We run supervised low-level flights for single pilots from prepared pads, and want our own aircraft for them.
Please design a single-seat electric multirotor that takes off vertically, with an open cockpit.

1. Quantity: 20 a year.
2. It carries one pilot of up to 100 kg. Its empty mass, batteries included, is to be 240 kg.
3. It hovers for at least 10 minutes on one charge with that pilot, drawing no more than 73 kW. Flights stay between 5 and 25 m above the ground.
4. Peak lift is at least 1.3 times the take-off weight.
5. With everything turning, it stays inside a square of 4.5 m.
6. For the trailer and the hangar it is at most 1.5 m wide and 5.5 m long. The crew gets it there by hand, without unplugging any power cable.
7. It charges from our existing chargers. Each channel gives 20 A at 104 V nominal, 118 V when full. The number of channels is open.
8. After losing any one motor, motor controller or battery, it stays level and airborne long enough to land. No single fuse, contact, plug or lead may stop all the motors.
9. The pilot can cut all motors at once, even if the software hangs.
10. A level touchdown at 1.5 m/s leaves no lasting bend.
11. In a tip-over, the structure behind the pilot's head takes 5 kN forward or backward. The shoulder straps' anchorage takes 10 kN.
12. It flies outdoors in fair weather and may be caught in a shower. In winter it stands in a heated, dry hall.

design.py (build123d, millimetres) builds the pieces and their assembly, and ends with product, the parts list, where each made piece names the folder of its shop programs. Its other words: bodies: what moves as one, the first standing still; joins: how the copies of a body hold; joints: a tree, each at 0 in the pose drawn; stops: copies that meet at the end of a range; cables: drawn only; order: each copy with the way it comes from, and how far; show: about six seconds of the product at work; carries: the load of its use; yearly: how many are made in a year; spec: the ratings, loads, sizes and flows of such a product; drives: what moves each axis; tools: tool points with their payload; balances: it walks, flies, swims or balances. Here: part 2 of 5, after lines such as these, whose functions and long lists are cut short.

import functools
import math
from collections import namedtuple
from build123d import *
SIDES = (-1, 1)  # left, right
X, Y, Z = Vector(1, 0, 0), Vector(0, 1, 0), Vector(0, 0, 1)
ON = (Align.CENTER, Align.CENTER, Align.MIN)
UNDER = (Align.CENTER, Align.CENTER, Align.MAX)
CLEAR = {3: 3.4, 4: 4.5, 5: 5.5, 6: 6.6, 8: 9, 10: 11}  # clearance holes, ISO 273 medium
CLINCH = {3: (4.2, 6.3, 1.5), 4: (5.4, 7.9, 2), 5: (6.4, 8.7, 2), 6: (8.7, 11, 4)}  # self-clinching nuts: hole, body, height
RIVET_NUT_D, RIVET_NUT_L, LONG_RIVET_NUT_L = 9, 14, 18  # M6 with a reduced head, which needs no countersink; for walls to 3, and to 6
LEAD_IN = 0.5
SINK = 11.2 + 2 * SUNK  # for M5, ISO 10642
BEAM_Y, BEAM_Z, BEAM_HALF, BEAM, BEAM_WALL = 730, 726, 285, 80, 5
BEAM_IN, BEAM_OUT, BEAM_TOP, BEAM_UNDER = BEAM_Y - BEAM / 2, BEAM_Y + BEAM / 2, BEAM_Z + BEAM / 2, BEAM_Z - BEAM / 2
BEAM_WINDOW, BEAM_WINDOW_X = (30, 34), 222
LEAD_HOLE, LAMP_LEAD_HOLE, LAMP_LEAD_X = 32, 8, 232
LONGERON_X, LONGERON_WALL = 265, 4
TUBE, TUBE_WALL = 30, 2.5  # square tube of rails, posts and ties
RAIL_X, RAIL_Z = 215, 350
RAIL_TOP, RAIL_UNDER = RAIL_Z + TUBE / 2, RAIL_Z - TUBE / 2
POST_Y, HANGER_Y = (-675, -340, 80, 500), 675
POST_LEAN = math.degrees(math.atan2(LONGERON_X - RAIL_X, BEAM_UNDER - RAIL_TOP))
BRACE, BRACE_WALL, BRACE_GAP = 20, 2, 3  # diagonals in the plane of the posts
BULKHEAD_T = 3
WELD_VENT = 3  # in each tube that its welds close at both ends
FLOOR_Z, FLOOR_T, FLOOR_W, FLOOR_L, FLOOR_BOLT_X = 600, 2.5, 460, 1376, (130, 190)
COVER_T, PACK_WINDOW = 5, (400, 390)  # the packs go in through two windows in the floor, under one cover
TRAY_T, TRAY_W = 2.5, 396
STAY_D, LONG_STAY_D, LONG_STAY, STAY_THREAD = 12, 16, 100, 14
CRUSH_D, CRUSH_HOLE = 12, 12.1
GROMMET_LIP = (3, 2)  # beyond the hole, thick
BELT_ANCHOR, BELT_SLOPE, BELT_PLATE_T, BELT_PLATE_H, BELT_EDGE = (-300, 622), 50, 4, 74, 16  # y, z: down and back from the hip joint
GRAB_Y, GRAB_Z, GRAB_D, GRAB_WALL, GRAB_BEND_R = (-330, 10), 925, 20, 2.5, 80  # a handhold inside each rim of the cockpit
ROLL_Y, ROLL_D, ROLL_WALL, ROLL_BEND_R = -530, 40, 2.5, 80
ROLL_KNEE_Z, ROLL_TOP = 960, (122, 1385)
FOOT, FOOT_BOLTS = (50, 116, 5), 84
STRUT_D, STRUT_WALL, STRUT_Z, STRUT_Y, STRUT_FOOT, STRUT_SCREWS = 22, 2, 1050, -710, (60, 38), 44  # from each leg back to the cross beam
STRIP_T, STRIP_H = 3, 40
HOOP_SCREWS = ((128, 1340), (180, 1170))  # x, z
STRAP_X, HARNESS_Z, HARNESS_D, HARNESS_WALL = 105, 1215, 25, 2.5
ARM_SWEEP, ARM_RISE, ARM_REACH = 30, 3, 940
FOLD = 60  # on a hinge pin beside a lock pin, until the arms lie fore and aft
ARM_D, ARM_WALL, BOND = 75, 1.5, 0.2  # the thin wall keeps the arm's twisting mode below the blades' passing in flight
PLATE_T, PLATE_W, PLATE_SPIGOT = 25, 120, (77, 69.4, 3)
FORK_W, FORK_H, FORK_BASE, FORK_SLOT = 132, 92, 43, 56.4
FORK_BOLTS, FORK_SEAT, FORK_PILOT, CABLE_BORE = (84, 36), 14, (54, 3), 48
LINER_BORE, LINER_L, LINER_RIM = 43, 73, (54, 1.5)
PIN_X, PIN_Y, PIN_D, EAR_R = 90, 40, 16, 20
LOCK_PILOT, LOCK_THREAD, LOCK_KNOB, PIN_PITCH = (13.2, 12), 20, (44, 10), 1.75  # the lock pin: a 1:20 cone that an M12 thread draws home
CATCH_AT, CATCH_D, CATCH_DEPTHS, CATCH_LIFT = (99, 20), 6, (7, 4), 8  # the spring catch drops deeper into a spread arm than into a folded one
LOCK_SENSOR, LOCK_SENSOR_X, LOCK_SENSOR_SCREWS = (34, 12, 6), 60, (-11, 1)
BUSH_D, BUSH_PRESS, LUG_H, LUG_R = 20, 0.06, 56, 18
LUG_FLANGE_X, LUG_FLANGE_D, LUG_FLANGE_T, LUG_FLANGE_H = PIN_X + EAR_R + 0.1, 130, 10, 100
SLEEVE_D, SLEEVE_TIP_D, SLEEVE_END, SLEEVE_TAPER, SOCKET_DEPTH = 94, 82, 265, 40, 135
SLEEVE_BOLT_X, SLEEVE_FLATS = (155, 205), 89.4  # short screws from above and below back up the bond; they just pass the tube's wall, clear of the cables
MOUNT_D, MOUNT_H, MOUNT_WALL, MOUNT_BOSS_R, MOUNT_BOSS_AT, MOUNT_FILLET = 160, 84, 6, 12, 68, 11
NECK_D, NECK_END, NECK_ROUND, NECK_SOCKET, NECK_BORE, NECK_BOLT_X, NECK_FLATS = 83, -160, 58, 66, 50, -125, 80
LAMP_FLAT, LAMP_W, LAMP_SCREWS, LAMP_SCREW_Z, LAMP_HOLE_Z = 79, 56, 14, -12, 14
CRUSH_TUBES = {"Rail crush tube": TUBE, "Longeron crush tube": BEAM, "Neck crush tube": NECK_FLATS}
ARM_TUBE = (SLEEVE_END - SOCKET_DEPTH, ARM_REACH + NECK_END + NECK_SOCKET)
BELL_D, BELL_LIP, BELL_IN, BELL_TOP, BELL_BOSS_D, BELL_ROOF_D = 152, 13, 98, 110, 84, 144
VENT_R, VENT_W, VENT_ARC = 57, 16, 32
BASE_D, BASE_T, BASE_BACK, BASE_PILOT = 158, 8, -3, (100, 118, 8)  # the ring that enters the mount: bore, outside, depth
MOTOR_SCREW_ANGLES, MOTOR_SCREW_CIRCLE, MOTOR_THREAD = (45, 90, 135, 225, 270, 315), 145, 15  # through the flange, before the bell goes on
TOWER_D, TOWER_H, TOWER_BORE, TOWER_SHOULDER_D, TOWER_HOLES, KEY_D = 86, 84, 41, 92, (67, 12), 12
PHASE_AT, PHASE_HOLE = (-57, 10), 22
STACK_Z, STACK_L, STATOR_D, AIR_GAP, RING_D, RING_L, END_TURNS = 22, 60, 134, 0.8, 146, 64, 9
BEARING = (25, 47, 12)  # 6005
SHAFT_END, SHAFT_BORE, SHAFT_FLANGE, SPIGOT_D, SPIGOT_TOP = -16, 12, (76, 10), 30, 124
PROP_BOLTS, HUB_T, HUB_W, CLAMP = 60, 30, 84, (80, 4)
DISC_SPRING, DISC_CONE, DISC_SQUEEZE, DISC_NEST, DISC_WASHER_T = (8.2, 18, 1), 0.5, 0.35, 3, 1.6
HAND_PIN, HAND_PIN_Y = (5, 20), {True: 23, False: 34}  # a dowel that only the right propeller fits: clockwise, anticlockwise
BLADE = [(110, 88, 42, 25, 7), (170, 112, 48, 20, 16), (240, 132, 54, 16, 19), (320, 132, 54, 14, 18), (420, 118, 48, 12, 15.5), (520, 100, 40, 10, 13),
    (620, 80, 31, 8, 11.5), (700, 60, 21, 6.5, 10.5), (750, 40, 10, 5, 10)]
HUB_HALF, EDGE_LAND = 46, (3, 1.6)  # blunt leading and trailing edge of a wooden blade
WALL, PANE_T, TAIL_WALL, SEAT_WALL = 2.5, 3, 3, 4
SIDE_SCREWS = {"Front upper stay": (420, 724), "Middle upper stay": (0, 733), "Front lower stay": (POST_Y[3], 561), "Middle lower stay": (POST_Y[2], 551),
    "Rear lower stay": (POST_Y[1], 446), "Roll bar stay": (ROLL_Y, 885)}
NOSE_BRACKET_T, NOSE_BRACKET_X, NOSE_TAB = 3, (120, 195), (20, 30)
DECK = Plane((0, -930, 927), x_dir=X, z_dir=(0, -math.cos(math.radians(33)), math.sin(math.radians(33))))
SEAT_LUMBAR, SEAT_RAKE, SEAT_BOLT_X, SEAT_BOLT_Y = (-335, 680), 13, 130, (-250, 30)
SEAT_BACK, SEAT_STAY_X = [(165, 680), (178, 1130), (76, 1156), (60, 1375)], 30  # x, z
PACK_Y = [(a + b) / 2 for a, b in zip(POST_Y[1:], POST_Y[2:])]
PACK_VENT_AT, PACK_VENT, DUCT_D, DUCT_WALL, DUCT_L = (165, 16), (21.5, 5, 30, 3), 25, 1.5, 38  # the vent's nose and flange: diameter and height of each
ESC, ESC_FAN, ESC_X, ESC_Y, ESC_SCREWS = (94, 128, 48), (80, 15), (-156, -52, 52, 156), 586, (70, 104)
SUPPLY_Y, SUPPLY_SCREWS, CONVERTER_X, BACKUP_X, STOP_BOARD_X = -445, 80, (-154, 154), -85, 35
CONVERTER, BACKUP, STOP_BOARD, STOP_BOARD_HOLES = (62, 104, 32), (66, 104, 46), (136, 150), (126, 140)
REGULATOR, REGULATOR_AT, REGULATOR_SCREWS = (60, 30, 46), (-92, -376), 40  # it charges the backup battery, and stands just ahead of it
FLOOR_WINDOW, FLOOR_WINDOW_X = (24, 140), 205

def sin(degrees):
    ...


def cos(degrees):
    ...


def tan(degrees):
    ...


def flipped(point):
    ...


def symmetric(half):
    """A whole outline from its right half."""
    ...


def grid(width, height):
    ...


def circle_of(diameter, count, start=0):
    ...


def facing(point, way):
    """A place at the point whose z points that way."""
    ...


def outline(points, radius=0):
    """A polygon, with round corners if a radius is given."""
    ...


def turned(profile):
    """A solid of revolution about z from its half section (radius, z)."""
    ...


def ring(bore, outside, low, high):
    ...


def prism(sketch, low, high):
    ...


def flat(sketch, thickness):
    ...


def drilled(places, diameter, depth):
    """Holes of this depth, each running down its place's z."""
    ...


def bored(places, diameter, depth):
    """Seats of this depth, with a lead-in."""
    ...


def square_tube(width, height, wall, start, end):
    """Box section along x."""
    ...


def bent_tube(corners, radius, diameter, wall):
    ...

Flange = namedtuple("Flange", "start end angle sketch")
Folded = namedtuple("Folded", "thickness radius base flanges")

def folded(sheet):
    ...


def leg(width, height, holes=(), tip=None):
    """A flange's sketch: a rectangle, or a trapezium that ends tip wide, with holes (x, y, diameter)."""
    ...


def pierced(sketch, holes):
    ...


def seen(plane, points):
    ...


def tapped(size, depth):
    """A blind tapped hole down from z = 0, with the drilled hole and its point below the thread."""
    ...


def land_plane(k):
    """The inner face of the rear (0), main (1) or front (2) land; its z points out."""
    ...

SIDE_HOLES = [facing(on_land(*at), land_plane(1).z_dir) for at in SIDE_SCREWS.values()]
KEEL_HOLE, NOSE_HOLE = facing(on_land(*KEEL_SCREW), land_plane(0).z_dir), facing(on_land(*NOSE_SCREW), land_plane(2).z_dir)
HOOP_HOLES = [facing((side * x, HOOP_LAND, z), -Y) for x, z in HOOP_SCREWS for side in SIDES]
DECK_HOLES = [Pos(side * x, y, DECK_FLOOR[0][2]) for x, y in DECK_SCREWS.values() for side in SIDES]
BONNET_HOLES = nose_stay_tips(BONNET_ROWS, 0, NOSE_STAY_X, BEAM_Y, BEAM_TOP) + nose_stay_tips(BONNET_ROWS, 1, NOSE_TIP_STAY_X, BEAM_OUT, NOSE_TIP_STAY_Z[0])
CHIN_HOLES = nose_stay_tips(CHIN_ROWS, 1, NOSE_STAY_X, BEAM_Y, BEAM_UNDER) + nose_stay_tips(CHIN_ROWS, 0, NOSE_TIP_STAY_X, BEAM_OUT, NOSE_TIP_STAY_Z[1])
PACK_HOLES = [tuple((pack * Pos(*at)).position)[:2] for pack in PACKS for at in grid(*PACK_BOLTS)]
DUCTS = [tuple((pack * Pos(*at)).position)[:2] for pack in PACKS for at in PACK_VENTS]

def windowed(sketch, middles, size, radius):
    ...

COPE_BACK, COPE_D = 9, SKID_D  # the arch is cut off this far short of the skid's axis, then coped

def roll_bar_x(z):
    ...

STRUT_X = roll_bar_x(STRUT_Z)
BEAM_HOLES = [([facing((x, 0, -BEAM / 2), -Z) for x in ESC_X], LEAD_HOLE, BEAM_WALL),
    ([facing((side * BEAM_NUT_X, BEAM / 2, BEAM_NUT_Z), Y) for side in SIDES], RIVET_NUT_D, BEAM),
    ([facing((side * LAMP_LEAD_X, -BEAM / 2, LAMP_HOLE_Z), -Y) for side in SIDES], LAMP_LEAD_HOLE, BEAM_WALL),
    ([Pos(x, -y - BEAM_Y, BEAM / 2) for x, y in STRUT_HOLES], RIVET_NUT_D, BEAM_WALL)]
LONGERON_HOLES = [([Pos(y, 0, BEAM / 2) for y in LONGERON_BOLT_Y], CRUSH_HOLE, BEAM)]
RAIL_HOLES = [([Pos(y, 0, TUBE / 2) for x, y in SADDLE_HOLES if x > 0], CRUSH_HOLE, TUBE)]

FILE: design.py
TIE_HOLES = [([Pos(side * x, 0, TUBE / 2) for side in SIDES for x in FLOOR_BOLT_X], RIVET_NUT_D, TUBE_WALL)]
RAIL_ENDS = (POST_Y[0] - TUBE / 2, POST_Y[-1] + TUBE / 2)
POST_L, HANGER_L = ((BEAM_UNDER - z) / cos(POST_LEAN) for z in (RAIL_TOP, FLOOR_Z - TUBE))
LOWER_TIE_HALF = RAIL_X - TUBE / 2
UPPER_TIE_HALF = RAIL_X + (FLOOR_Z - TUBE / 2 - RAIL_TOP) * tan(POST_LEAN) - TUBE / 2 / cos(POST_LEAN)


def sawn(width, height, wall, start, end, cuts=((0, 0), (0, 0)), holes=()):
    """A length of box section. Each cut moves along x by tan(mitre) y + tan(bevel) z."""
    with BuildPart() as tube:
        add(square_tube(width, height, wall, start - height, end + height))
        for x, (mitre_angle, bevel), keep in zip((start, end), cuts, (Keep.TOP, Keep.BOTTOM)):
            split(bisect_by=Plane((x, 0, 0), z_dir=(1, -tan(mitre_angle), -tan(bevel))), keep=keep)
        for places, diameter, depth in holes:
            add(drilled(places, diameter, depth), mode=Mode.SUBTRACT)
    return tube.part


def brace(bay):
    """A diagonal from rail to longeron between two posts this far apart; its oblique ends stop just short of both."""
    clear = bay - TUBE - 2 * BRACE_GAP
    slope = math.degrees(math.atan2(clear, POST_L) - math.asin(BRACE / math.hypot(clear, POST_L)))
    cut = (slope, -math.degrees(math.atan(tan(POST_LEAN) / cos(slope))))
    return BRACE, BRACE, BRACE_WALL, 0, POST_L / cos(slope), (cut, cut), []


BEAM_BEVEL = math.degrees(math.atan(tan(ARM_RISE) / cos(ARM_SWEEP)))
FRAME_TUBES = {
    "Cross beam": (BEAM, BEAM, BEAM_WALL, -BEAM_HALF, BEAM_HALF, ((ARM_SWEEP, BEAM_BEVEL), (-ARM_SWEEP, -BEAM_BEVEL)), BEAM_HOLES),
    "Longeron": (TUBE, BEAM, LONGERON_WALL, -BEAM_IN, BEAM_IN, ((0, 0), (0, 0)), LONGERON_HOLES),
    "Rail": (TUBE, TUBE, TUBE_WALL, *RAIL_ENDS, ((0, 0), (0, 0)), RAIL_HOLES),
    "Post": (TUBE, TUBE, TUBE_WALL, 0, POST_L, ((0, -POST_LEAN), (0, -POST_LEAN)), []),
    "Hanger": (TUBE, TUBE, TUBE_WALL, 0, HANGER_L, ((0, -POST_LEAN), (0, -POST_LEAN)), []),
    "Rear brace": brace(POST_Y[1] - POST_Y[0]),
    "Brace": brace(POST_Y[2] - POST_Y[1]),
    "Lower tie": (TUBE, TUBE, TUBE_WALL, -LOWER_TIE_HALF, LOWER_TIE_HALF, ((0, 0), (0, 0)), []),
    "Upper tie": (TUBE, TUBE, TUBE_WALL, -UPPER_TIE_HALF, UPPER_TIE_HALF, ((0, -POST_LEAN), (0, POST_LEAN)), TIE_HOLES)}
CLOSED_TUBES = ("Longeron", "Post", "Rear brace", "Brace", "Lower tie", "Upper tie")


def weld_vents(name):
    """One a third of the way along the tube, clear of its seams; a longeron has a second under the grab rail's front foot."""
    _, height, _, start, end, *_ = FRAME_TUBES[name]
    vent = facing((start + (end - start) / 3, 0, -height / 2), -Z)
    return [vent, Pos(GRAB_Y[1], 0, height / 2)] if name == "Longeron" else [vent]


def closed_tube(name):
    _, _, wall, *_ = FRAME_TUBES[name]
    with BuildPart() as tube:
        add(sawn(*FRAME_TUBES[name]))
        add(drilled(weld_vents(name), WELD_VENT, wall), mode=Mode.SUBTRACT)
    return tube.part


def beam_windows():
    """Windows in the beam's outer wall, through which the cables are fed round into the arms."""
    with BuildSketch(mode=Mode.PRIVATE) as windows:
        with GridLocations(2 * BEAM_WINDOW_X, 0, 2, 1):
            RectangleRounded(*BEAM_WINDOW, 5.5)
    return windows.sketch


def make_cross_beam():
    with BuildPart() as beam:
        add(sawn(*FRAME_TUBES["Cross beam"]))
        with BuildSketch(Plane.XZ.offset(-BEAM / 2)):
            add(beam_windows())
        extrude(amount=BEAM_WALL, mode=Mode.SUBTRACT)
    return beam.part


def make_longeron():
    return closed_tube("Longeron")


def make_rail():
    return sawn(*FRAME_TUBES["Rail"])


def make_post():
    return closed_tube("Post")


def make_hanger():
    return sawn(*FRAME_TUBES["Hanger"])


def make_rear_brace():
    return closed_tube("Rear brace")


def make_brace():
    return closed_tube("Brace")


def make_lower_tie():
    return closed_tube("Lower tie")


def make_upper_tie():
    return closed_tube("Upper tie")


def make_crush_tube(name):
    """Bonded through a hollow section, so that the bolt in it can be drawn tight."""
    return ring(CLEAR[8], CRUSH_D, -CRUSH_TUBES[name], 0)


def make_tube_cap():
    with BuildPart() as cap:
        Box(TUBE, TUBE, 2.5, align=ON)
        Box(TUBE - 2 * TUBE_WALL, TUBE - 2 * TUBE_WALL, 12, align=UNDER)
    return cap.part


def grommet(width, length, panel, wall):
    """A bought push-in grommet in a round hole or a slot along y: flange, neck, bead and bore. The panel lies under z = 0."""
    reach, lip = GROMMET_LIP
    with BuildPart() as rubber:
        for grown, low, high, mode in ((reach, 0, lip, Mode.ADD), (0, -panel, 0, Mode.ADD), (0.3 * wall, -panel - lip, -panel, Mode.ADD),
                (-wall, -panel - lip, lip, Mode.SUBTRACT)):
            with BuildSketch(Plane.XY.offset(low)):
                SlotOverall(length + 2 * grown, width + 2 * grown, rotation=90) if length > width else Circle(width / 2 + grown)
            extrude(amount=high - low, mode=mode)
    return rubber.part


def under_longeron(side, y, length):
    """The place of a leaning tube whose top meets the longeron."""
    up = Vector(side * sin(POST_LEAN), 0, cos(POST_LEAN))
    return Plane(Vector(side * LONGERON_X, y, BEAM_UNDER) - up * length, x_dir=up, z_dir=(-side * cos(POST_LEAN), 0, sin(POST_LEAN))).location


def in_bay(name, side, k, end):
    """The place of the brace between posts k and k + 1 that rises toward this end."""
    *_, length, ((slope, _), _), _ = FRAME_TUBES[name]
    return under_longeron(side, (POST_Y[k] + POST_Y[k + 1]) / 2, POST_L / 2) * Rot(0, 0, side * end * slope) * Rot(0, 90 - 90 * side * end,
        0) * Pos(-length / 2)


PLATE_R, PILOT_SEAT = 6, FORK_PILOT[1] + 0.5
OUTWARD = Plane.YZ.location  # stands a piece's z along its arm


def end_plate_sketch(width=PLATE_W, height=FORK_H):
    return outline(symmetric([(width / 2, -height / 2), (width / 2, height / 2)]), PLATE_R)


def make_end_plate():
    """Its spigot finds the beam's mouth; its face, the pilot's seat and the threads are cut once the frame is welded."""
    with BuildPart() as plate:
        add(flat(end_plate_sketch(), PLATE_T))
        add(prism(end_plate_sketch(*PLATE_SPIGOT[:2]), -PLATE_SPIGOT[2], 0))
        add(drilled([Pos(0, 0, PLATE_T)], CABLE_BORE, PLATE_T + PLATE_SPIGOT[2]), mode=Mode.SUBTRACT)
        add(bored([Pos(0, 0, PLATE_T)], FORK_PILOT[0], PILOT_SEAT), mode=Mode.SUBTRACT)
        add(drilled([Pos(*at, PLATE_T) for at in grid(*FORK_BOLTS)], 10, PLATE_T + PLATE_SPIGOT[2]), mode=Mode.SUBTRACT)
    return plate.part


# The lap belt's anchor, on the inner face of the right post behind the seat; its x runs forward and its z outward.
ANCHOR = Plane((RAIL_X + (BELT_ANCHOR[1] - RAIL_TOP) * tan(POST_LEAN) - TUBE / 2 / cos(POST_LEAN), *BELT_ANCHOR), x_dir=Y,
    z_dir=(cos(POST_LEAN), 0, -sin(POST_LEAN)))


def belt_plate_sketch():
    back, top = POST_Y[1] - TUBE / 2 + BELT_PLATE_T - BELT_ANCHOR[0], BELT_PLATE_H - BELT_EDGE
    return pierced(outline([(back, -BELT_EDGE), (BELT_EDGE, -BELT_EDGE), (BELT_EDGE, BELT_EDGE), (back + TUBE, top), (back, top)], 8), [(0, 0, CLEAR[8])])


def make_belt_plate():
    return flat(belt_plate_sketch(), BELT_PLATE_T)


GRAB_PATH = [(0, GRAB_Y[0], BEAM_TOP), (0, GRAB_Y[0], GRAB_Z), (0, GRAB_Y[1], GRAB_Z), (0, GRAB_Y[1], BEAM_TOP)]


def make_grab_rail():
    return bent_tube(GRAB_PATH, GRAB_BEND_R, GRAB_D, GRAB_WALL)


def bulkhead_sketch():
    """The web between a cross beam and the tie below it, so that the beam's bending doesn't bend the posts."""
    foot = FLOOR_Z - TUBE / 2
    return outline(symmetric([(LONGERON_X - (BEAM_UNDER - foot) * tan(POST_LEAN), foot), (LONGERON_X, BEAM_UNDER)]), 3)


def make_bulkhead():
    return flat(bulkhead_sketch(), BULKHEAD_T)


def battery_tray_sketch():
    """It is also the frame's lower shear panel."""
    with BuildSketch(mode=Mode.PRIVATE) as tray:
        with Locations((0, (POST_Y[1] + POST_Y[3]) / 2)):
            RectangleRounded(TRAY_W, POST_Y[3] - POST_Y[1] + 16, 6)
    return pierced(tray.sketch, [(*at, CLEAR[6]) for at in PACK_HOLES] + [(*at, DUCT_D + BOND) for at in DUCTS])


def make_battery_tray():
    return flat(battery_tray_sketch(), TRAY_T)


def make_vent_duct():
    """It locates a pack by its vent, and leads a failed cell's gas out under the belly."""
    return ring(DUCT_D - 2 * DUCT_WALL, DUCT_D, -DUCT_L, 0)


# Stays: tapped rods, welded to the frame, that stand square to the panel that they carry.
Stay = namedtuple("Stay", "length slant places")


def stay(tips, faces):
    """tips: the places of the tapped ends; faces: for each, a point on the frame's face and that face's normal."""
    places = []
    for tip, (point, normal) in zip(tips, faces):
        way = tip.z_axis.direction
        lean = normal - way * normal.dot(way)
        places.append(Plane(tip.position, x_dir=lean, z_dir=way).location if lean.length > 1e-6 else tip)
    return Stay((tip.position - Vector(point)).dot(normal) / way.dot(normal), way.get_angle(normal), places)


def mirrored_place(place):
    return facing(flipped(tuple(place.position)), flipped(tuple(place.z_axis.direction)))


def side_stay(name, point, normal):
    tip = dict(zip(SIDE_SCREWS, SIDE_HOLES))[name] * Pos(0, 0, -PANE_T) if name in SIDE_SCREWS else KEEL_HOLE * Pos(0, 0, -WALL - BOND)
    return stay([mirrored_place(tip), tip], [(flipped(point), Vector(flipped(normal))), (point, Vector(normal))])


BACKREST = Plane((0, *SEAT_LUMBAR), x_dir=-X, z_dir=(0, cos(SEAT_RAKE), sin(SEAT_RAKE)))


def seat_stay(foot, normal):
    """A pair of stays from this line across the roll bar to the back of the seat."""
    up = BACKREST.to_local_coords(foot).Y
    return stay([BACKREST.location * Pos(side * SEAT_STAY_X, up, -SEAT_WALL) for side in SIDES], [(foot, normal)] * 2)


GUSSET_X, STRIP_Y = LONGERON_X + ROLL_D / 2, ROLL_Y - ROLL_D / 2
LONGERON_FACE = ((LONGERON_X + TUBE / 2, 0, 0), (1, 0, 0))
POST_FACE = ((RAIL_X + TUBE / 2 / cos(POST_LEAN), 0, RAIL_TOP), (cos(POST_LEAN), 0, -sin(POST_LEAN)))
STAYS = {
    **{name: side_stay(name, *LONGERON_FACE) for name in ("Front upper stay", "Middle upper stay")},
    **{name: side_stay(name, *POST_FACE) for name in ("Front lower stay", "Middle lower stay", "Rear lower stay")},
    "Roll bar stay": side_stay("Roll bar stay", (GUSSET_X + STRIP_T, 0, 0), (1, 0, 0)),
    "Keel stay": side_stay("Keel stay", *POST_FACE),
    "Hoop stay": stay([place * Pos(0, 0, -PANE_T) for place in HOOP_HOLES], [((0, STRIP_Y - STRIP_T, 0), -Y)] * 4),
    "Back stay": seat_stay(Vector(0, ROLL_Y, HARNESS_Z) + BACKREST.z_dir * (HARNESS_D / 2), BACKREST.z_dir),
    "Head stay": seat_stay(Vector(0, STRIP_Y, HOOP_SCREWS[0][1]), Y),
    "Upper deck stay": stay([DECK.location * place for place in DECK_HOLES[:2]], [((0, 0, BEAM_TOP), Z)] * 2),
    "Lower deck stay": stay([DECK.location * place for place in DECK_HOLES[2:]], [((0, -BEAM_OUT, 0), -Y)] * 2),
    "Bonnet stay": stay(BONNET_HOLES[:2], [((0, 0, BEAM_TOP), Z)] * 2),
    "Bonnet tip stay": stay(BONNET_HOLES[2:], [((0, BEAM_OUT, 0), Y)] * 2),
    "Chin stay": stay(CHIN_HOLES[:2], [((0, 0, BEAM_UNDER), -Z)] * 2),
    "Chin tip stay": stay(CHIN_HOLES[2:], [((0, BEAM_OUT, 0), Y)] * 2)}


def stay_diameter(name):
    return LONG_STAY_D if STAYS[name].length > LONG_STAY else STAY_D


def tapped_through(name):
    return STAYS[name].length < 2 * STAY_THREAD


def make_stay(name):
    length, slant, _ = STAYS[name]
    with BuildPart() as rod:
        Cylinder(stay_diameter(name) / 2, length + LONG_STAY_D, align=UNDER)
        split(bisect_by=Plane((0, 0, -length), z_dir=(sin(slant), 0, cos(slant))), keep=Keep.TOP)
        add(drilled([Pos()], 5, length + 1) if tapped_through(name) else tapped(5, STAY_THREAD), mode=Mode.SUBTRACT)
    return rod.part


# A nose bracket lies level against the front cross beam, and its tab stands up behind the shell's front land. Its x runs out through the screw.
NOSE_TAB_UP = 2 * NOSE_BRACKET_T + NOSE_TAB[1] - NOSE_TAB[0] / 2
NOSE_BRACKET = Plane(NOSE_HOLE.position - Z * NOSE_TAB_UP, x_dir=land_plane(2).z_dir, z_dir=Z)


def nose_bracket_sheet():
    bend = 2 * NOSE_BRACKET_T
    edge = [(-bend, side * NOSE_TAB[0] / 2) for side in SIDES]
    foot = seen(NOSE_BRACKET, [(x, BEAM_OUT, 0) for x in NOSE_BRACKET_X])
    base = outline([*edge, (-bend - NOSE_TAB[0], NOSE_TAB[0] / 2), *foot])
    return Folded(NOSE_BRACKET_T, NOSE_BRACKET_T, base, [Flange(*edge, 90, leg(*NOSE_TAB, [(0, NOSE_TAB_UP - bend, CLINCH[5][0])]))])


def make_nose_bracket():
    return folded(nose_bracket_sheet())


# ---------------------------------------------------------------- roll bar
FOOT_TOP = BEAM_TOP + FOOT[2]
ROLL_PATH = [(x, 0, z) for x, z in symmetric([(LONGERON_X, FOOT_TOP), (LONGERON_X, ROLL_KNEE_Z), ROLL_TOP])]


def make_roll_bar():
    return bent_tube(ROLL_PATH, ROLL_BEND_R, ROLL_D, ROLL_WALL)


def roll_foot_sketch():
    """The middle hole vents the tube."""
    return pierced(outline(symmetric([(FOOT[0] / 2, -FOOT[1] / 2), (FOOT[0] / 2, FOOT[1] / 2)]), 5),
        [(0, 0, 6), *((0, end * FOOT_BOLTS / 2, CLEAR[8]) for end in SIDES)])


def make_roll_foot():
    return flat(roll_foot_sketch(), FOOT[2])


def gusset_sketch():
    return outline(symmetric([(FOOT[1] / 2 - 6, 0), (FOOT[1] / 2 - 6, 15), (15, 132)]), 3)


def make_gusset():
    return flat(gusset_sketch(), STRIP_T)


def strip_sketch(z):
    """A strip across the back of the roll bar at this height, for the hoop's stays."""
    ends = [(roll_bar_x(z + rise) + 6, rise) for rise in (-STRIP_H / 2, STRIP_H / 2)]
    return outline(symmetric(ends), 3)


def head_strip_sketch():
    return strip_sketch(HOOP_SCREWS[0][1])


def make_head_strip():
    return flat(head_strip_sketch(), STRIP_T)


def back_strip_sketch():
    return strip_sketch(HOOP_SCREWS[1][1])


def make_back_strip():
    return flat(back_strip_sketch(), STRIP_T)


ROLL_LEAN = math.degrees(math.atan2(LONGERON_X - ROLL_TOP[0], ROLL_TOP[1] - ROLL_KNEE_Z))
HARNESS_HALF = roll_bar_x(HARNESS_Z) - COPE_BACK
HARNESS_COPES = [Pos(side * roll_bar_x(HARNESS_Z)) * Rot(0, -side * ROLL_LEAN, 0) * Pos(0, 0, HARNESS_D) for side in SIDES]
HARNESS_VENT = facing((0, 0, -HARNESS_D / 2), -Z)


def make_harness_bar():
    """The shoulder straps are wrapped round it."""
    with BuildPart() as bar:
        add(OUTWARD * ring(HARNESS_D - 2 * HARNESS_WALL, HARNESS_D, -HARNESS_HALF - HARNESS_D, HARNESS_HALF + HARNESS_D))
        for side in SIDES:
            split(bisect_by=Plane((side * HARNESS_HALF, 0, 0), z_dir=(side, 0, tan(ROLL_LEAN))), keep=Keep.BOTTOM)
        add(drilled(HARNESS_COPES, ROLL_D, 2 * HARNESS_D), mode=Mode.SUBTRACT)
        add(drilled([HARNESS_VENT], WELD_VENT, HARNESS_D / 2), mode=Mode.SUBTRACT)
    return bar.part


STRUT_SLOPE = math.degrees(math.atan2(STRUT_Z - FOOT_TOP, ROLL_Y - STRUT_Y))
STRUT_L, STRUT_COPE_BACK = (STRUT_Z - FOOT_TOP) / sin(STRUT_SLOPE), 15


def strut_place(side):
    """Its x runs up the strut from the foot."""
    return Pos(side * STRUT_X, STRUT_Y, FOOT_TOP) * Rot(0, 0, 90) * Rot(0, -STRUT_SLOPE, 0)


def strut_cope(side):
    """The roll bar's leg, as the strut sees it."""
    return strut_place(side).inverse() * Pos(side * STRUT_X, ROLL_Y, STRUT_Z) * Rot(0, -side * ROLL_LEAN, 0) * Pos(0, 0, ROLL_D / 2)


def strut_cuts(side):
    """The saw cuts at its foot and along the leg: where each crosses the axis, and its normal."""
    along = strut_cope(side).z_axis.direction
    square = (X - along * along.X).normalized()
    return (0, Vector(sin(STRUT_SLOPE), 0, cos(STRUT_SLOPE))), (STRUT_L - STRUT_COPE_BACK / square.X, square)


def make_strut(side):
    """With both struts the roll bar bears 5.5 kN fore or aft at its top, and 11 kN at the harness bar."""
    with BuildPart() as strut:
        add(OUTWARD * ring(STRUT_D - 2 * STRUT_WALL, STRUT_D, -STRUT_D, STRUT_L))
        for (x, normal), keep in zip(strut_cuts(side), (Keep.TOP, Keep.BOTTOM)):
            split(bisect_by=Plane((x, 0, 0), z_dir=normal), keep=keep)
        add(drilled([strut_cope(side)], ROLL_D, 2 * ROLL_D), mode=Mode.SUBTRACT)
    return strut.part


def strut_foot_sketch():
    """The middle hole vents the tube."""
    return pierced(outline(symmetric([(STRUT_FOOT[0] / 2, -STRUT_FOOT[1] / 2), (STRUT_FOOT[0] / 2, STRUT_FOOT[1] / 2)]), 5),
        [(0, 0, 6), *((side * STRUT_SCREWS / 2, 0, CLEAR[6]) for side in SIDES)])


def make_strut_foot():
    return flat(strut_foot_sketch(), FOOT[2])


# ---------------------------------------------------------------- arms
FORK_END, EAR_T, PILOT_D, FORK_COUNTERBORE = PIN_X + EAR_R, (FORK_H - FORK_SLOT) / 2, FORK_PILOT[0] - 0.1, 18
SOCKET_D = ARM_D + 2 * BOND
PINS = [(PIN_X, side * PIN_Y) for side in SIDES]  # fork and lug take the hinge on either side, and the lock on the other
FORK_HOLES = [facing((PLATE_T + FORK_SEAT, *at), X) for at in grid(*FORK_BOLTS)]
CATCHES = [(CATCH_AT[0], side * CATCH_AT[1]) for side in SIDES]
FOLDED_CATCHES = [tuple(Vector(pin) + (Vector(at) - Vector(pin)).rotate(Axis.Z, -side * FOLD))[:2] for side, pin, at in zip(SIDES, PINS, CATCHES)]
SENSOR_HOLES, SENSOR_THREAD = [(LOCK_SENSOR_X + x, y) for _, y in PINS for x in LOCK_SENSOR_SCREWS], 8
FLANK_X = PIN_X + (EAR_R - (FORK_W / 2 - PIN_Y) * sin(FOLD)) / cos(FOLD)


def fork_sketch():
    """The lug's flange meets the front of the ears when the arm is spread, and a slanted flank when it is folded."""
    half = [(PLATE_T, FORK_W / 2), (FLANK_X, FORK_W / 2), (FORK_END, PIN_Y + EAR_R * tan(FOLD / 2))]
    with BuildSketch(mode=Mode.PRIVATE) as plan:
        add(outline([*half, *((x, -y) for x, y in reversed(half))]))
        fillet(plan.vertices().group_by(Axis.X)[-1], EAR_R)
    return plan.sketch


def make_fork():
    with BuildPart() as fork:
        add(prism(fork_sketch(), -FORK_H / 2, FORK_H / 2))
        with Locations((PLATE_T + FORK_BASE, 0, 0)):
            Box(FORK_END, FORK_W, FORK_SLOT, align=(Align.MIN, Align.CENTER, Align.CENTER), mode=Mode.SUBTRACT)
        with Locations(OUTWARD * Pos(0, 0, PLATE_T)):
            add(turned([(0, 0), (PILOT_D / 2, 0), (PILOT_D / 2, LEAD_IN - FORK_PILOT[1]), (PILOT_D / 2 - LEAD_IN, -FORK_PILOT[1]), (0, -FORK_PILOT[1])]))
            Cylinder(CABLE_BORE / 2, 2 * FORK_END, mode=Mode.SUBTRACT)
        add(drilled(FORK_HOLES, CLEAR[10], FORK_SEAT), mode=Mode.SUBTRACT)
        add(drilled([place * Pos(0, 0, FORK_BASE - FORK_SEAT) for place in FORK_HOLES], FORK_COUNTERBORE, FORK_BASE - FORK_SEAT), mode=Mode.SUBTRACT)
        add(bored([Pos(*at, FORK_H / 2) for at in PINS], PIN_D, FORK_H), mode=Mode.SUBTRACT)
        add(drilled([Pos(*at, FORK_H / 2) for at in CATCHES], 10, EAR_T), mode=Mode.SUBTRACT)
        with Locations(*[(*at, FORK_H / 2) for at in SENSOR_HOLES]):
            add(tapped(4, SENSOR_THREAD), mode=Mode.SUBTRACT)
    return fork.part


def make_cable_liner():
    """It lines the cable bore on each side of the fold, and turns a round lip to the cables."""
    inside, outside, (rim, lip) = LINER_BORE / 2, CABLE_BORE / 2 - BOND, LINER_RIM
    with BuildPart() as liner:
        with BuildSketch(Plane.XZ) as section:
            add(outline([(inside, lip), (rim / 2, lip), (rim / 2, 0), (outside, 0), (outside, -LINER_L), (inside, -LINER_L)]))
            for end, radius in ((-1, 4), (0, 1.2)):
                fillet(section.vertices().group_by(Axis.Y)[end].sort_by(Axis.X)[0], radius)
        revolve(axis=Axis.Z)
    return liner.part


LUG_BACK, LUG_HALF, SLEEVE_START, CATCH_HOLE = PIN_X - LUG_R, PIN_Y + LUG_R, LUG_FLANGE_X + LUG_FLANGE_T, CATCH_D + 0.2
LUG_OUTSIDE = [(SLEEVE_TIP_D / 2, SLEEVE_END), (SLEEVE_D / 2, SLEEVE_END - SLEEVE_TAPER), (SLEEVE_D / 2, SLEEVE_START + 4), (SLEEVE_D / 2 + 4, SLEEVE_START),
    (LUG_FLANGE_D / 2, SLEEVE_START), (LUG_FLANGE_D / 2, LUG_BACK)]
LUG_INSIDE = [(SOCKET_D / 2 + 1, SLEEVE_END), (SOCKET_D / 2, SLEEVE_END - 1), (SOCKET_D / 2, ARM_TUBE[0]), (CABLE_BORE / 2, ARM_TUBE[0]),
    (CABLE_BORE / 2, LUG_BACK)]
SPOT_D = 20  # spot faces under the sleeve's short screws


def lug_sketch():
    """The lug from above: its tongue, with room for the sleeve."""
    with BuildSketch(mode=Mode.PRIVATE) as plan:
        with Locations((LUG_BACK, 0)):
            Rectangle(SLEEVE_END - LUG_BACK, 2 * LUG_HALF, align=(Align.MIN, Align.CENTER))
        fillet(plan.vertices().group_by(Axis.X)[0], LUG_R)
    return plan.sketch


def make_lug():
    with BuildPart() as lug:
        add(OUTWARD * turned(LUG_OUTSIDE + LUG_INSIDE[::-1]))
        add(prism(lug_sketch(), -LUG_FLANGE_H / 2, LUG_FLANGE_H / 2), mode=Mode.INTERSECT)
        for side in SIDES:
            with Locations((LUG_FLANGE_X, 0, side * (LUG_H + LUG_FLANGE_H) / 2)):
                Box(LUG_FLANGE_X, LUG_FLANGE_D, LUG_FLANGE_H, align=(Align.MAX, Align.CENTER, Align.CENTER), mode=Mode.SUBTRACT)
            add(drilled([facing((x, 0, side * SLEEVE_FLATS / 2), -Z * side) for x in SLEEVE_BOLT_X], SPOT_D, 10), mode=Mode.SUBTRACT)
        add(bored([facing((*at, -LUG_H / 2), -Z) for at in PINS], BUSH_D, LUG_H), mode=Mode.SUBTRACT)
        add(drilled([Pos(x, 0, SLEEVE_D / 2) for x in SLEEVE_BOLT_X], 8, SLEEVE_D), mode=Mode.SUBTRACT)
        for holes, depth in zip((CATCHES, FOLDED_CATCHES), CATCH_DEPTHS):
            add(drilled([Pos(*at, LUG_H / 2) for at in holes], CATCH_HOLE, depth + LEAD_IN), mode=Mode.SUBTRACT)
    return lug.part

BUSH_OUTSIDE = [(BUSH_D / 2 - LEAD_IN, LUG_H), ((BUSH_D + BUSH_PRESS) / 2, LUG_H - 1), ((BUSH_D + BUSH_PRESS) / 2, 0)]
BUSH_BORE = PIN_D + 0.07  # pressing closes it by half of this play


def make_bush():
    return turned([*BUSH_OUTSIDE, (BUSH_BORE / 2, 0), (BUSH_BORE / 2, LUG_H - LEAD_IN), (BUSH_BORE / 2 + LEAD_IN, LUG_H)])


PIN_HEAD, PIN_R, PIN_THREAD, PIN_FLATS = (24, 7), PIN_D / 2 - 0.015, 19, 19
PIN_GRIP = FORK_H - 0.2
PIN_PROFILE = [(5, -PIN_GRIP - PIN_THREAD), (6, 1 - PIN_GRIP - PIN_THREAD), (6, -PIN_GRIP), (PIN_R - LEAD_IN, -PIN_GRIP), (PIN_R, LEAD_IN - PIN_GRIP),
    (PIN_R, 0), (PIN_HEAD[0] / 2, 0), (PIN_HEAD[0] / 2, PIN_HEAD[1])]
PIN_RELIEF = (9.6, 2.5)  # behind the M12 thread


def make_hinge_pin():
    with BuildPart() as pin:
        add(turned([(0, PIN_PROFILE[0][1]), *PIN_PROFILE, (0, PIN_HEAD[1])]))
        add(turned([(PIN_RELIEF[0] / 2, -PIN_GRIP), (7, -PIN_GRIP), (7, -PIN_GRIP - PIN_RELIEF[1]), (PIN_RELIEF[0] / 2, -PIN_GRIP - PIN_RELIEF[1])]),
            mode=Mode.SUBTRACT)
        with Locations(*[(0, side * (PIN_FLATS + 10) / 2, 2) for side in SIDES]):
            Box(PIN_HEAD[0], 10, PIN_HEAD[1], align=ON, mode=Mode.SUBTRACT)
    return pin.part


LOCK_SHANK, LOCK_PILOT_R = EAR_T + FORK_SLOT + LOCK_PILOT[1] - LEAD_IN, LOCK_PILOT[0] / 2 - 0.015
LOCK_RELIEF = (14.5, 10)  # below the cone
LOCK_BUSH_BORE = [(LOCK_PILOT_R + 0.03 + (PIN_R - LOCK_PILOT_R) * z / LUG_H, z) for z in (LUG_H, LOCK_RELIEF[1])]  # pressing takes up the play


def make_lock_bush():
    return turned([*BUSH_OUTSIDE, (LOCK_RELIEF[0] / 2, 0), (LOCK_RELIEF[0] / 2, LOCK_RELIEF[1]), *LOCK_BUSH_BORE[::-1]])


CONE_Z, KNOB_Z = ((LUG_H - FORK_H) / 2, -(LUG_H + FORK_H) / 2), (PIN_HEAD[1], PIN_HEAD[1] + LOCK_KNOB[1])
LOCK_TIP = [(5, -LOCK_SHANK - LOCK_THREAD), (6, 1 - LOCK_SHANK - LOCK_THREAD), (6, -LOCK_SHANK)]
LOCK_GROUND = [(LOCK_PILOT_R, LEAD_IN - LOCK_SHANK), (LOCK_PILOT_R, CONE_Z[1]), (PIN_R, CONE_Z[0]), (PIN_R, 0)]
LOCK_HEAD = [(PIN_HEAD[0] / 2, 0), (PIN_HEAD[0] / 2, KNOB_Z[0]), (LOCK_KNOB[0] / 2, KNOB_Z[0]), (LOCK_KNOB[0] / 2, KNOB_Z[1])]
KNOB_FLUTES, FLUTE_D = circle_of(LOCK_KNOB[0] + 6, 6), 12


def make_lock_pin():
    """Its thread bites while the cone still has 1 mm of play, so that turning the knob lifts the arm into line. Drawn home, the cone holds itself;
    turned back, the thread jacks it free."""
    with BuildPart() as pin:
        add(turned([(0, LOCK_TIP[0][1]), *LOCK_TIP, *LOCK_GROUND, *LOCK_HEAD, (0, KNOB_Z[1])]))
        add(ring(PIN_RELIEF[0], PIN_D, -LOCK_SHANK - PIN_RELIEF[1], -LOCK_SHANK), mode=Mode.SUBTRACT)
        add(drilled([Pos(*at, KNOB_Z[1]) for at in KNOB_FLUTES], FLUTE_D, LOCK_KNOB[1]), mode=Mode.SUBTRACT)
    return pin.part


LOCK_SOCKET_END = EAR_T - LOCK_PILOT[1] - LOCK_THREAD
LOCK_SOCKET_OUTSIDE = [(PIN_D / 2 - LEAD_IN, EAR_T - 0.2), (PIN_D / 2 + 0.015, EAR_T - 1.2), (PIN_D / 2 + 0.015, 0), (PIN_HEAD[0] / 2, 0),
    (PIN_HEAD[0] / 2, LOCK_SOCKET_END)]
LOCK_SOCKET_INSIDE = [(LOCK_PILOT[0] / 2 + 0.3, EAR_T - 0.2), (LOCK_PILOT[0] / 2, EAR_T - 0.7), (LOCK_PILOT[0] / 2, EAR_T - LOCK_PILOT[1])]


def make_lock_socket():
    """Pressed into the fork's lower ear from below, with retaining compound: the lock pin's guide and nut."""
    return turned([*LOCK_SOCKET_OUTSIDE, (6, LOCK_SOCKET_END), (6, EAR_T - LOCK_PILOT[1]), *LOCK_SOCKET_INSIDE[::-1]])


CATCH_THREAD, CATCH_NUT, CATCH_KNOB = 16, (12, 8), (18, 14)


def make_catch_body():
    with BuildPart() as body:
        add(hexagon(CATCH_NUT[0], 0, CATCH_NUT[1]))
        Cylinder(5, CATCH_THREAD, align=UNDER)
        Cylinder(CATCH_D / 2 + 0.02, 2 * CATCH_THREAD, mode=Mode.SUBTRACT)
    return body.part


def make_catch_pin():
    tip, (knob, height), seat = CONE_Z[0] - CATCH_DEPTHS[0], CATCH_KNOB, CATCH_NUT[1]
    return turned([(0, tip), (CATCH_D / 2 - LEAD_IN, tip), (CATCH_D / 2, tip + LEAD_IN), (CATCH_D / 2, seat), (5, seat), (5, seat + height / 2),
        (knob / 2, seat + height - 5), (knob / 2, seat + height - 2), (0, seat + height)])


def make_lock_sensor():
    """It sees the lock pin's knob only when that is screwed right down."""
    with BuildPart() as sensor:
        Box(*LOCK_SENSOR, align=ON)
        add(drilled([Pos(x, 0, LOCK_SENSOR[2]) for x in LOCK_SENSOR_SCREWS], CLEAR[4], LOCK_SENSOR[2]), mode=Mode.SUBTRACT)
    return sensor.part


TUBE_BOLT_X, TUBE_HOLES = (*SLEEVE_BOLT_X, ARM_REACH + NECK_BOLT_X), (CLEAR[8], CLEAR[8], CRUSH_HOLE)


def make_arm_tube():
    with BuildPart() as tube:
        with BuildSketch(Plane.YZ.offset(ARM_TUBE[0])):
            Circle(ARM_D / 2)
            Circle(ARM_D / 2 - ARM_WALL, mode=Mode.SUBTRACT)
        extrude(amount=ARM_TUBE[1] - ARM_TUBE[0])
        for x, diameter in zip(TUBE_BOLT_X, TUBE_HOLES):
            add(drilled([Pos(x, 0, ARM_D / 2)], diameter, ARM_D), mode=Mode.SUBTRACT)
    return tube.part


MOTOR_HOLES = [(MOTOR_SCREW_CIRCLE / 2 * cos(angle), MOTOR_SCREW_CIRCLE / 2 * sin(angle)) for angle in MOTOR_SCREW_ANGLES]
NECK, NECK_DEPTH, NECK_ROUND_D = facing((NECK_END, 0, 0), -X), -NECK_END - MOUNT_D / 4, NECK_D - 0.5
LAMP_HOLES = [facing((LAMP_FLAT, side * LAMP_SCREWS / 2, LAMP_SCREW_Z), X) for side in SIDES]


def mount_sketch():
    with BuildSketch(mode=Mode.PRIVATE) as plan:
        Circle(MOUNT_D / 2)
        Rectangle(-NECK_END, NECK_D, align=(Align.MAX, Align.CENTER))
        fillet([v for v in plan.vertices() if NECK_END < v.X < 0 and abs(abs(v.Y) - NECK_D / 2) < 0.01], 40)
        split(bisect_by=Plane.YZ.offset(LAMP_FLAT), keep=Keep.BOTTOM)
    return plan.sketch


def mount_room_sketch():
    """The room between six bosses, whose bored tips centre the motors."""
    with BuildSketch(mode=Mode.PRIVATE) as room:
        Circle(MOUNT_D / 2 - MOUNT_WALL)
        with Locations(*[Rot(0, 0, angle) * Pos(MOUNT_BOSS_AT) for angle in MOTOR_SCREW_ANGLES]):
            Circle(MOUNT_BOSS_R, mode=Mode.SUBTRACT)
        fillet([v for v in room.vertices() if abs(v.Y) > 0.01 and math.hypot(v.X, v.Y) > MOUNT_D / 2 - MOUNT_WALL - 0.01], MOUNT_FILLET)
        Circle(BASE_PILOT[1] / 2)
    return room.sketch


def make_motor_mount():
    with BuildPart() as mount:
        add(prism(mount_sketch(), -MOUNT_H / 2, MOUNT_H / 2))
        with BuildSketch(Plane.YZ.offset(NECK_END)):
            Rectangle(MOUNT_D, MOUNT_D)
            Circle(NECK_ROUND_D / 2, mode=Mode.SUBTRACT)
        extrude(amount=NECK_ROUND, mode=Mode.SUBTRACT)
        add(prism(mount_room_sketch(), -MOUNT_H / 2, MOUNT_H / 2), mode=Mode.SUBTRACT)
        add(bored([NECK], SOCKET_D, NECK_SOCKET) + drilled([NECK], NECK_BORE, NECK_DEPTH), mode=Mode.SUBTRACT)
        for side in SIDES:
            add(drilled([facing((NECK_BOLT_X, 0, side * NECK_FLATS / 2), -Z * side)], SPOT_D, 10), mode=Mode.SUBTRACT)
            add([facing((*at, side * MOUNT_H / 2), Z * side) * tapped(6, MOTOR_THREAD) for at in MOTOR_HOLES], mode=Mode.SUBTRACT)
        add(drilled([Pos(NECK_BOLT_X, 0, MOUNT_H / 2)], CRUSH_HOLE, MOUNT_H), mode=Mode.SUBTRACT)
        add(drilled(LAMP_HOLES, 4, 12) + drilled([facing((LAMP_FLAT, 0, LAMP_HOLE_Z), X)], 8, 12), mode=Mode.SUBTRACT)
    return mount.part


SHELF, SHELF_Z, LENS, LENS_WALL, LAMP_BACK = 56, -2, (42, 34), 2, 4
LAMP_D, LAMP_AT = 20, 19


def nose_of(length, width):
    """A plan with a bevelled nose, from x = 0."""
    return outline([(0, -width / 2), (length - 16, -width / 2), (length, -width / 5), (length, width / 5), (length - 16, width / 2), (0, width / 2)], 3)


def make_lamp_housing():
    with BuildPart() as housing:
        with Locations((0, 0, LAMP_SCREW_Z - 10)):
            Box(LAMP_BACK, LAMP_W, LENS[1] + SHELF_Z - LAMP_SCREW_Z + 12, align=(Align.MIN, Align.CENTER, Align.MIN))
        add(prism(nose_of(SHELF, LAMP_W), SHELF_Z - 3, SHELF_Z))
        with BuildSketch(*[Plane.XZ.offset(side * (LAMP_W / 2 - 8) - 1.5) for side in SIDES]):
            add(outline([(0, SHELF_Z), (0, LAMP_SCREW_Z - 10), (LAMP_BACK, LAMP_SCREW_Z - 10), (SHELF - 12, SHELF_Z - 3), (SHELF - 12, SHELF_Z)]))
        extrude(amount=3)
        add(drilled([Pos(LAMP_BACK - LAMP_FLAT) * place for place in LAMP_HOLES], CLEAR[4], LAMP_BACK)
            + drilled([facing((LAMP_BACK, 0, LAMP_HOLE_Z), X)], 8, LAMP_BACK), mode=Mode.SUBTRACT)
    return housing.part


def make_lamp_lens():
    with BuildPart() as lens:
        add(flat(nose_of(LENS[0], LAMP_W - 6), LENS[1]))
        fillet(lens.edges().group_by(Axis.Z)[-1], 2.5)
        add(Pos(-LENS_WALL) * flat(nose_of(LENS[0], LAMP_W - 6 - 2 * LENS_WALL), LENS[1] - LENS_WALL), mode=Mode.SUBTRACT)
    return lens.part


def make_lamp():
    return turned([(0, 0), (LAMP_D / 2, 0), (LAMP_D / 2, 21), (6, 25), (0, 26)])


# ---------------------------------------------------------------- motors
PILOT_END, PILOT_R = -BASE_PILOT[2], BASE_PILOT[1] / 2 - 0.03
BASE_OUTSIDE = [(TOWER_D / 2 - 1, TOWER_H), (TOWER_D / 2 - 0.02, TOWER_H - 1), (TOWER_D / 2 - 0.02, STACK_Z), (TOWER_SHOULDER_D / 2, STACK_Z),
    (TOWER_SHOULDER_D / 2, BASE_T), (BASE_D / 2 - 1, BASE_T), (BASE_D / 2, BASE_T - 1), (BASE_D / 2, 0)]
BASE_UNDERSIDE = [(PILOT_R - 1, PILOT_END), (PILOT_R, PILOT_END + 1), (PILOT_R, 0)]
BASE_RECESS = [(BASE_PILOT[0] / 2, PILOT_END), (BASE_PILOT[0] / 2, BASE_BACK)]
BEARING_Z = (BASE_BACK, TOWER_H - BEARING[2])
HOUSING_R = BEARING[1] / 2 - 0.006  # N7, for aluminium that runs warm
UPPER_SEAT = [(HOUSING_R + LEAD_IN, TOWER_H), (HOUSING_R, TOWER_H - LEAD_IN), (HOUSING_R, BEARING_Z[1]), (TOWER_BORE / 2, BEARING_Z[1])]
LOWER_SEAT = [(HOUSING_R + LEAD_IN, BASE_BACK), (HOUSING_R, BASE_BACK + LEAD_IN), (HOUSING_R, BASE_BACK + BEARING[2]), (TOWER_BORE / 2, BASE_BACK + BEARING[2])]
COOLING_HOLES, KEY_AT = circle_of(TOWER_HOLES[0], 8, 22.5), (TOWER_D / 2 + 1, 0)


def make_motor_base():
    with BuildPart() as base:
        add(turned(BASE_OUTSIDE + BASE_UNDERSIDE[::-1] + BASE_RECESS + LOWER_SEAT + UPPER_SEAT[::-1]))
        add(drilled([Pos(*at, TOWER_H) for at in COOLING_HOLES], TOWER_HOLES[1], TOWER_H - BASE_BACK), mode=Mode.SUBTRACT)
        add(drilled([Pos(*KEY_AT, TOWER_H)], KEY_D, TOWER_H - STACK_Z), mode=Mode.SUBTRACT)
        add(drilled([Pos(*at, BASE_T) for at in MOTOR_HOLES], CLEAR[6], BASE_T), mode=Mode.SUBTRACT)
        add(drilled([Pos(*PHASE_AT, BASE_T)], PHASE_HOLE, BASE_T - PILOT_END), mode=Mode.SUBTRACT)
    return base.part


SPACER = (BEARING[0] + 0.1, 31, BEARING_Z[1] - BEARING_Z[0] - BEARING[2])  # bore, outside, length
SPACER_COLLAR = (TOWER_BORE - 1.5, 4, 3)  # diameter, length, distance from the upper end
SPACER_OUTSIDE = [(SPACER[1] / 2, SPACER[2]), *((d / 2, SPACER[2] - SPACER_COLLAR[2]) for d in (SPACER[1], SPACER_COLLAR[0])),
    *((d / 2, SPACER[2] - sum(SPACER_COLLAR[1:])) for d in (SPACER_COLLAR[0], SPACER[1])), (SPACER[1] / 2, 0)]
SPACER_INSIDE = [(SPACER[0] / 2 + 1, SPACER[2]), (SPACER[0] / 2, SPACER[2] - 2), (SPACER[0] / 2, 0)]


def make_bearing_spacer():
    """Faced to suit its base, so that the nut draws the inner rings tight with no end float. Its collar keeps it in line for the shaft."""
    return turned(SPACER_OUTSIDE + SPACER_INSIDE[::-1])


def make_stator():
    """Wound stator of a frameless outrunner: 24 teeth, their coils, and a half-round key in the bore."""
    with BuildPart() as stator:
        with BuildSketch(Plane.XY.offset(STACK_Z)):
            Circle(STATOR_D / 2)
            Circle(TOWER_D / 2, mode=Mode.SUBTRACT)
            with Locations(KEY_AT):
                Circle(KEY_D / 2 - 0.1)
            with PolarLocations(STATOR_D / 2, 24, 7.5):
                Rectangle(5, 3, mode=Mode.SUBTRACT)
        extrude(amount=STACK_L)
        with BuildSketch(Plane.XY.offset(STACK_Z - END_TURNS)):
            with PolarLocations(56, 24):
                Rectangle(15, 11)
        extrude(amount=STACK_L + 2 * END_TURNS)
    return stator.part


RING_Z = STACK_Z + (STACK_L - RING_L) / 2


def make_magnet_ring():
    """Steel back iron with 28 magnets."""
    with BuildPart() as ring:
        with BuildSketch(Plane.XY.offset(RING_Z)):
            Circle(RING_D / 2)
            Circle(STATOR_D / 2 + AIR_GAP, mode=Mode.SUBTRACT)
            with PolarLocations(STATOR_D / 2 + AIR_GAP, 28):
                Rectangle(5, 2, mode=Mode.SUBTRACT)
        extrude(amount=RING_L)
    return ring.part


BELL_OUTSIDE = [(BELL_BOSS_D / 2, BELL_TOP), (BELL_BOSS_D / 2 + 2, BELL_TOP - 2), (BELL_D / 2 - 6, BELL_TOP - 6), (BELL_D / 2, BELL_IN), (BELL_D / 2, BELL_LIP)]
RING_SEAT_R = RING_D / 2 + 0.04
BELL_INSIDE = [(RING_SEAT_R + LEAD_IN, BELL_LIP), (RING_SEAT_R, BELL_LIP + LEAD_IN), (RING_SEAT_R, RING_Z + RING_L), (BELL_ROOF_D / 2, RING_Z + RING_L),
    (BELL_ROOF_D / 2, BELL_IN - 3), (BELL_ROOF_D / 2 - 3, BELL_IN), (SPIGOT_D / 2, BELL_IN), (SPIGOT_D / 2, BELL_TOP)]
PROP_HOLES, BELL_SCREWS = circle_of(PROP_BOLTS, 6), circle_of(PROP_BOLTS, 3, 30)


def vent_sketch():
    with BuildSketch(mode=Mode.PRIVATE) as vent:
        with BuildLine() as middle:
            CenterArc((0, 0), VENT_R, -VENT_ARC / 2, VENT_ARC)
        SlotArc(middle.edges()[0], VENT_W)
    return vent.sketch


def make_bell():
    """It is let down over the stator on a jacking mandrel, which stands in the shaft's bore and carries on its spigot."""
    with BuildPart() as bell:
        add(turned(BELL_OUTSIDE + BELL_INSIDE))
        with BuildSketch(Plane.XY.offset(BELL_IN)):
            with PolarLocations(0, 6):
                add(vent_sketch())
        extrude(amount=BELL_TOP - BELL_IN, mode=Mode.SUBTRACT)
        add(drilled([Pos(*at, BELL_TOP) for at in PROP_HOLES], CLEAR[8], BELL_TOP - BELL_IN), mode=Mode.SUBTRACT)
        add(drilled([Pos(0, y, BELL_TOP) for y in HAND_PIN_Y.values()], HAND_PIN[0], BELL_TOP - BELL_IN), mode=Mode.SUBTRACT)
        with Locations(*[(*at, BELL_TOP) for at in BELL_SCREWS]):
            CounterSinkHole(CLEAR[5] / 2, SINK / 2, BELL_TOP - BELL_IN, 90)
    return bell.part


FLANGE_UNDER, SEAT_R = BELL_IN - SHAFT_FLANGE[1], BEARING[0] / 2
THREAD_END = BASE_BACK + 1.5
SHAFT_STEM = [(SEAT_R - 1, SHAFT_END), (SEAT_R, SHAFT_END + 1), (SEAT_R, TOWER_H)]  # the bearing seats are ground to k5
SHAFT_HEAD = [(SEAT_R + 3, TOWER_H), (SEAT_R + 3, FLANGE_UNDER), (SHAFT_FLANGE[0] / 2, FLANGE_UNDER), (SHAFT_FLANGE[0] / 2, BELL_IN)]
SHAFT_SPIGOT = [(SPIGOT_D / 2 - 1, SPIGOT_TOP), (SPIGOT_D / 2 - 0.02, SPIGOT_TOP - 1), (SPIGOT_D / 2 - 0.02, BELL_IN)]


def make_shaft():
    with BuildPart() as shaft:
        add(turned([(SHAFT_BORE / 2, SHAFT_END), *SHAFT_STEM, *SHAFT_HEAD, *SHAFT_SPIGOT[::-1], (SHAFT_BORE / 2, SPIGOT_TOP)]))
        for holes, size in ((PROP_HOLES, 8), (BELL_SCREWS, 5)):
            add(drilled([Pos(*at, BELL_IN) for at in holes], size, SHAFT_FLANGE[1]), mode=Mode.SUBTRACT)
    return shaft.part


def clamp_plate_sketch():
    with BuildSketch(mode=Mode.PRIVATE) as plate:
        Circle(CLAMP[0] / 2)
    return pierced(plate.sketch, [(0, 0, SPIGOT_D), *((*at, CLEAR[8]) for at in PROP_HOLES)])


def make_clamp_plate():
    return flat(clamp_plate_sketch(), CLAMP[1])


NEST_H = DISC_NEST * DISC_SPRING[2] + DISC_CONE - DISC_SQUEEZE
SPRING_STACK_H = DISC_WASHER_T + 2 * NEST_H


def make_spring_stack():
    """As fitted; free, it is 0.7 higher."""
    bore, outside, cone, middle = DISC_SPRING[0] / 2, DISC_SPRING[1] / 2, DISC_CONE - DISC_SQUEEZE, DISC_WASHER_T + NEST_H
    return turned([(bore, 0), (outside, 0), (outside, DISC_WASHER_T), (bore + 1, DISC_WASHER_T), (outside, DISC_WASHER_T + cone),
        (outside, SPRING_STACK_H - cone), (bore + 1, SPRING_STACK_H), (bore, SPRING_STACK_H),
        (bore, middle + cone), (outside - 1, middle), (bore, middle - cone)])


CHORD_STEPS = [(1 - cos(15 * k)) / 2 for k in range(13)]
HUB_BORE = SPIGOT_D + 0.3


def blade_section(radius, chord, nose, thickness, pitch):
    """Back and face of the aerofoil at this radius, each from the leading edge (+y) to the trailing edge."""
    back, face = [], []
    for t in CHORD_STEPS:
        y = nose - t * chord
        middle = (y - nose + chord / 2) * tan(pitch) + 0.14 * chord * t * (1 - t) * min(pitch / 8, 1) - 2
        lands = (EDGE_LAND[0] * (1 - t) + EDGE_LAND[1] * t) / 2
        half = lands + (thickness - EDGE_LAND[0]) * 1.3 * math.sqrt(t) * (1 - t)
        back.append((radius, y, middle + half))
        face.append((radius, y, middle - half))
    return back, face


def hub_section(radius):
    return tuple([(radius, HUB_W / 2 - t * HUB_W, side * HUB_T / 2) for t in CHORD_STEPS] for side in (1, -1))


def blade_sections():
    return [hub_section(HUB_HALF), *(blade_section(*row) for row in BLADE)]


def hand_holes(clockwise):
    """One to each side, so that the propeller fits an upper or a lower motor of its own hand."""
    return [(0, side * HAND_PIN_Y[clockwise]) for side in SIDES]


def make_propeller(clockwise):
    wires = []
    for back, face in blade_sections():
        curves = [Edge.make_spline([Vector(p) for p in side], parameters=list(range(len(side)))) for side in (back, face[::-1])]
        wires.append(Wire([curves[0], Edge.make_line(back[-1], face[-1]), curves[1], Edge.make_line(face[0], back[0])]))
    with BuildPart() as propeller:
        Box(2 * HUB_HALF, HUB_W, HUB_T)
        with PolarLocations(0, 2):
            add(Solid.make_loft(wires))
        if clockwise:
            mirror(about=Plane.YZ, mode=Mode.REPLACE)
        for holes, diameter in (([(0, 0)], HUB_BORE), (PROP_HOLES, CLEAR[8]), (hand_holes(clockwise), HAND_PIN[0] + 1)):
            add(drilled([Pos(*at, HUB_T / 2) for at in holes], diameter, HUB_T), mode=Mode.SUBTRACT)
    return propeller.part


# ---------------------------------------------------------------- cockpit
TIE_Y = (*POST_Y, HANGER_Y)
FLOOR_BOLTS = [(side * x, y) for y in TIE_Y for side in SIDES for x in FLOOR_BOLT_X]
COVER_BOLTS = [(side * FLOOR_BOLT_X[1], y) for y in POST_Y[1:] for side in SIDES]
ESC_AT = [(x, end * ESC_Y) for end in SIDES for x in ESC_X]
ESC_HOLES = [(x + a, y + b) for x, y in ESC_AT for a, b in grid(*ESC_SCREWS)]
REGULATOR_PAIR = [(side * REGULATOR_SCREWS / 2, 0) for side in SIDES]
SUPPLY_HOLES = [(x, SUPPLY_Y + end * SUPPLY_SCREWS / 2) for x in (*CONVERTER_X, BACKUP_X) for end in SIDES]
SUPPLY_HOLES += [(REGULATOR_AT[0] + x, REGULATOR_AT[1]) for x, _ in REGULATOR_PAIR]
STOP_BOARD_POSTS = [(STOP_BOARD_X + a, SUPPLY_Y + b) for a, b in grid(*STOP_BOARD_HOLES)]
FEED_HOLES = [(x, SUPPLY_Y + CONVERTER[1] / 2 + 20) for x in CONVERTER_X]  # the converters' 104 V leads keep apart from the signal leads


def floor_sketch():
    """It carries the controllers below and the supplies above."""
    with BuildSketch(mode=Mode.PRIVATE) as floor:
        RectangleRounded(FLOOR_W, FLOOR_L, 10)
        with Locations(*[(side * FLOOR_WINDOW_X, SUPPLY_Y) for side in SIDES]):
            SlotOverall(*FLOOR_WINDOW[::-1], rotation=90, mode=Mode.SUBTRACT)
    return pierced(windowed(floor.sketch, PACK_Y, PACK_WINDOW, 4),
        [(*at, CLEAR[6]) for at in FLOOR_BOLTS] + [(*at, CLEAR[4]) for at in ESC_HOLES + SUPPLY_HOLES] + [(*at, CLINCH[3][0]) for at in STOP_BOARD_POSTS]
        + [(*at, LAMP_LEAD_HOLE) for at in FEED_HOLES])


def make_floor():
    return flat(floor_sketch(), FLOOR_T)
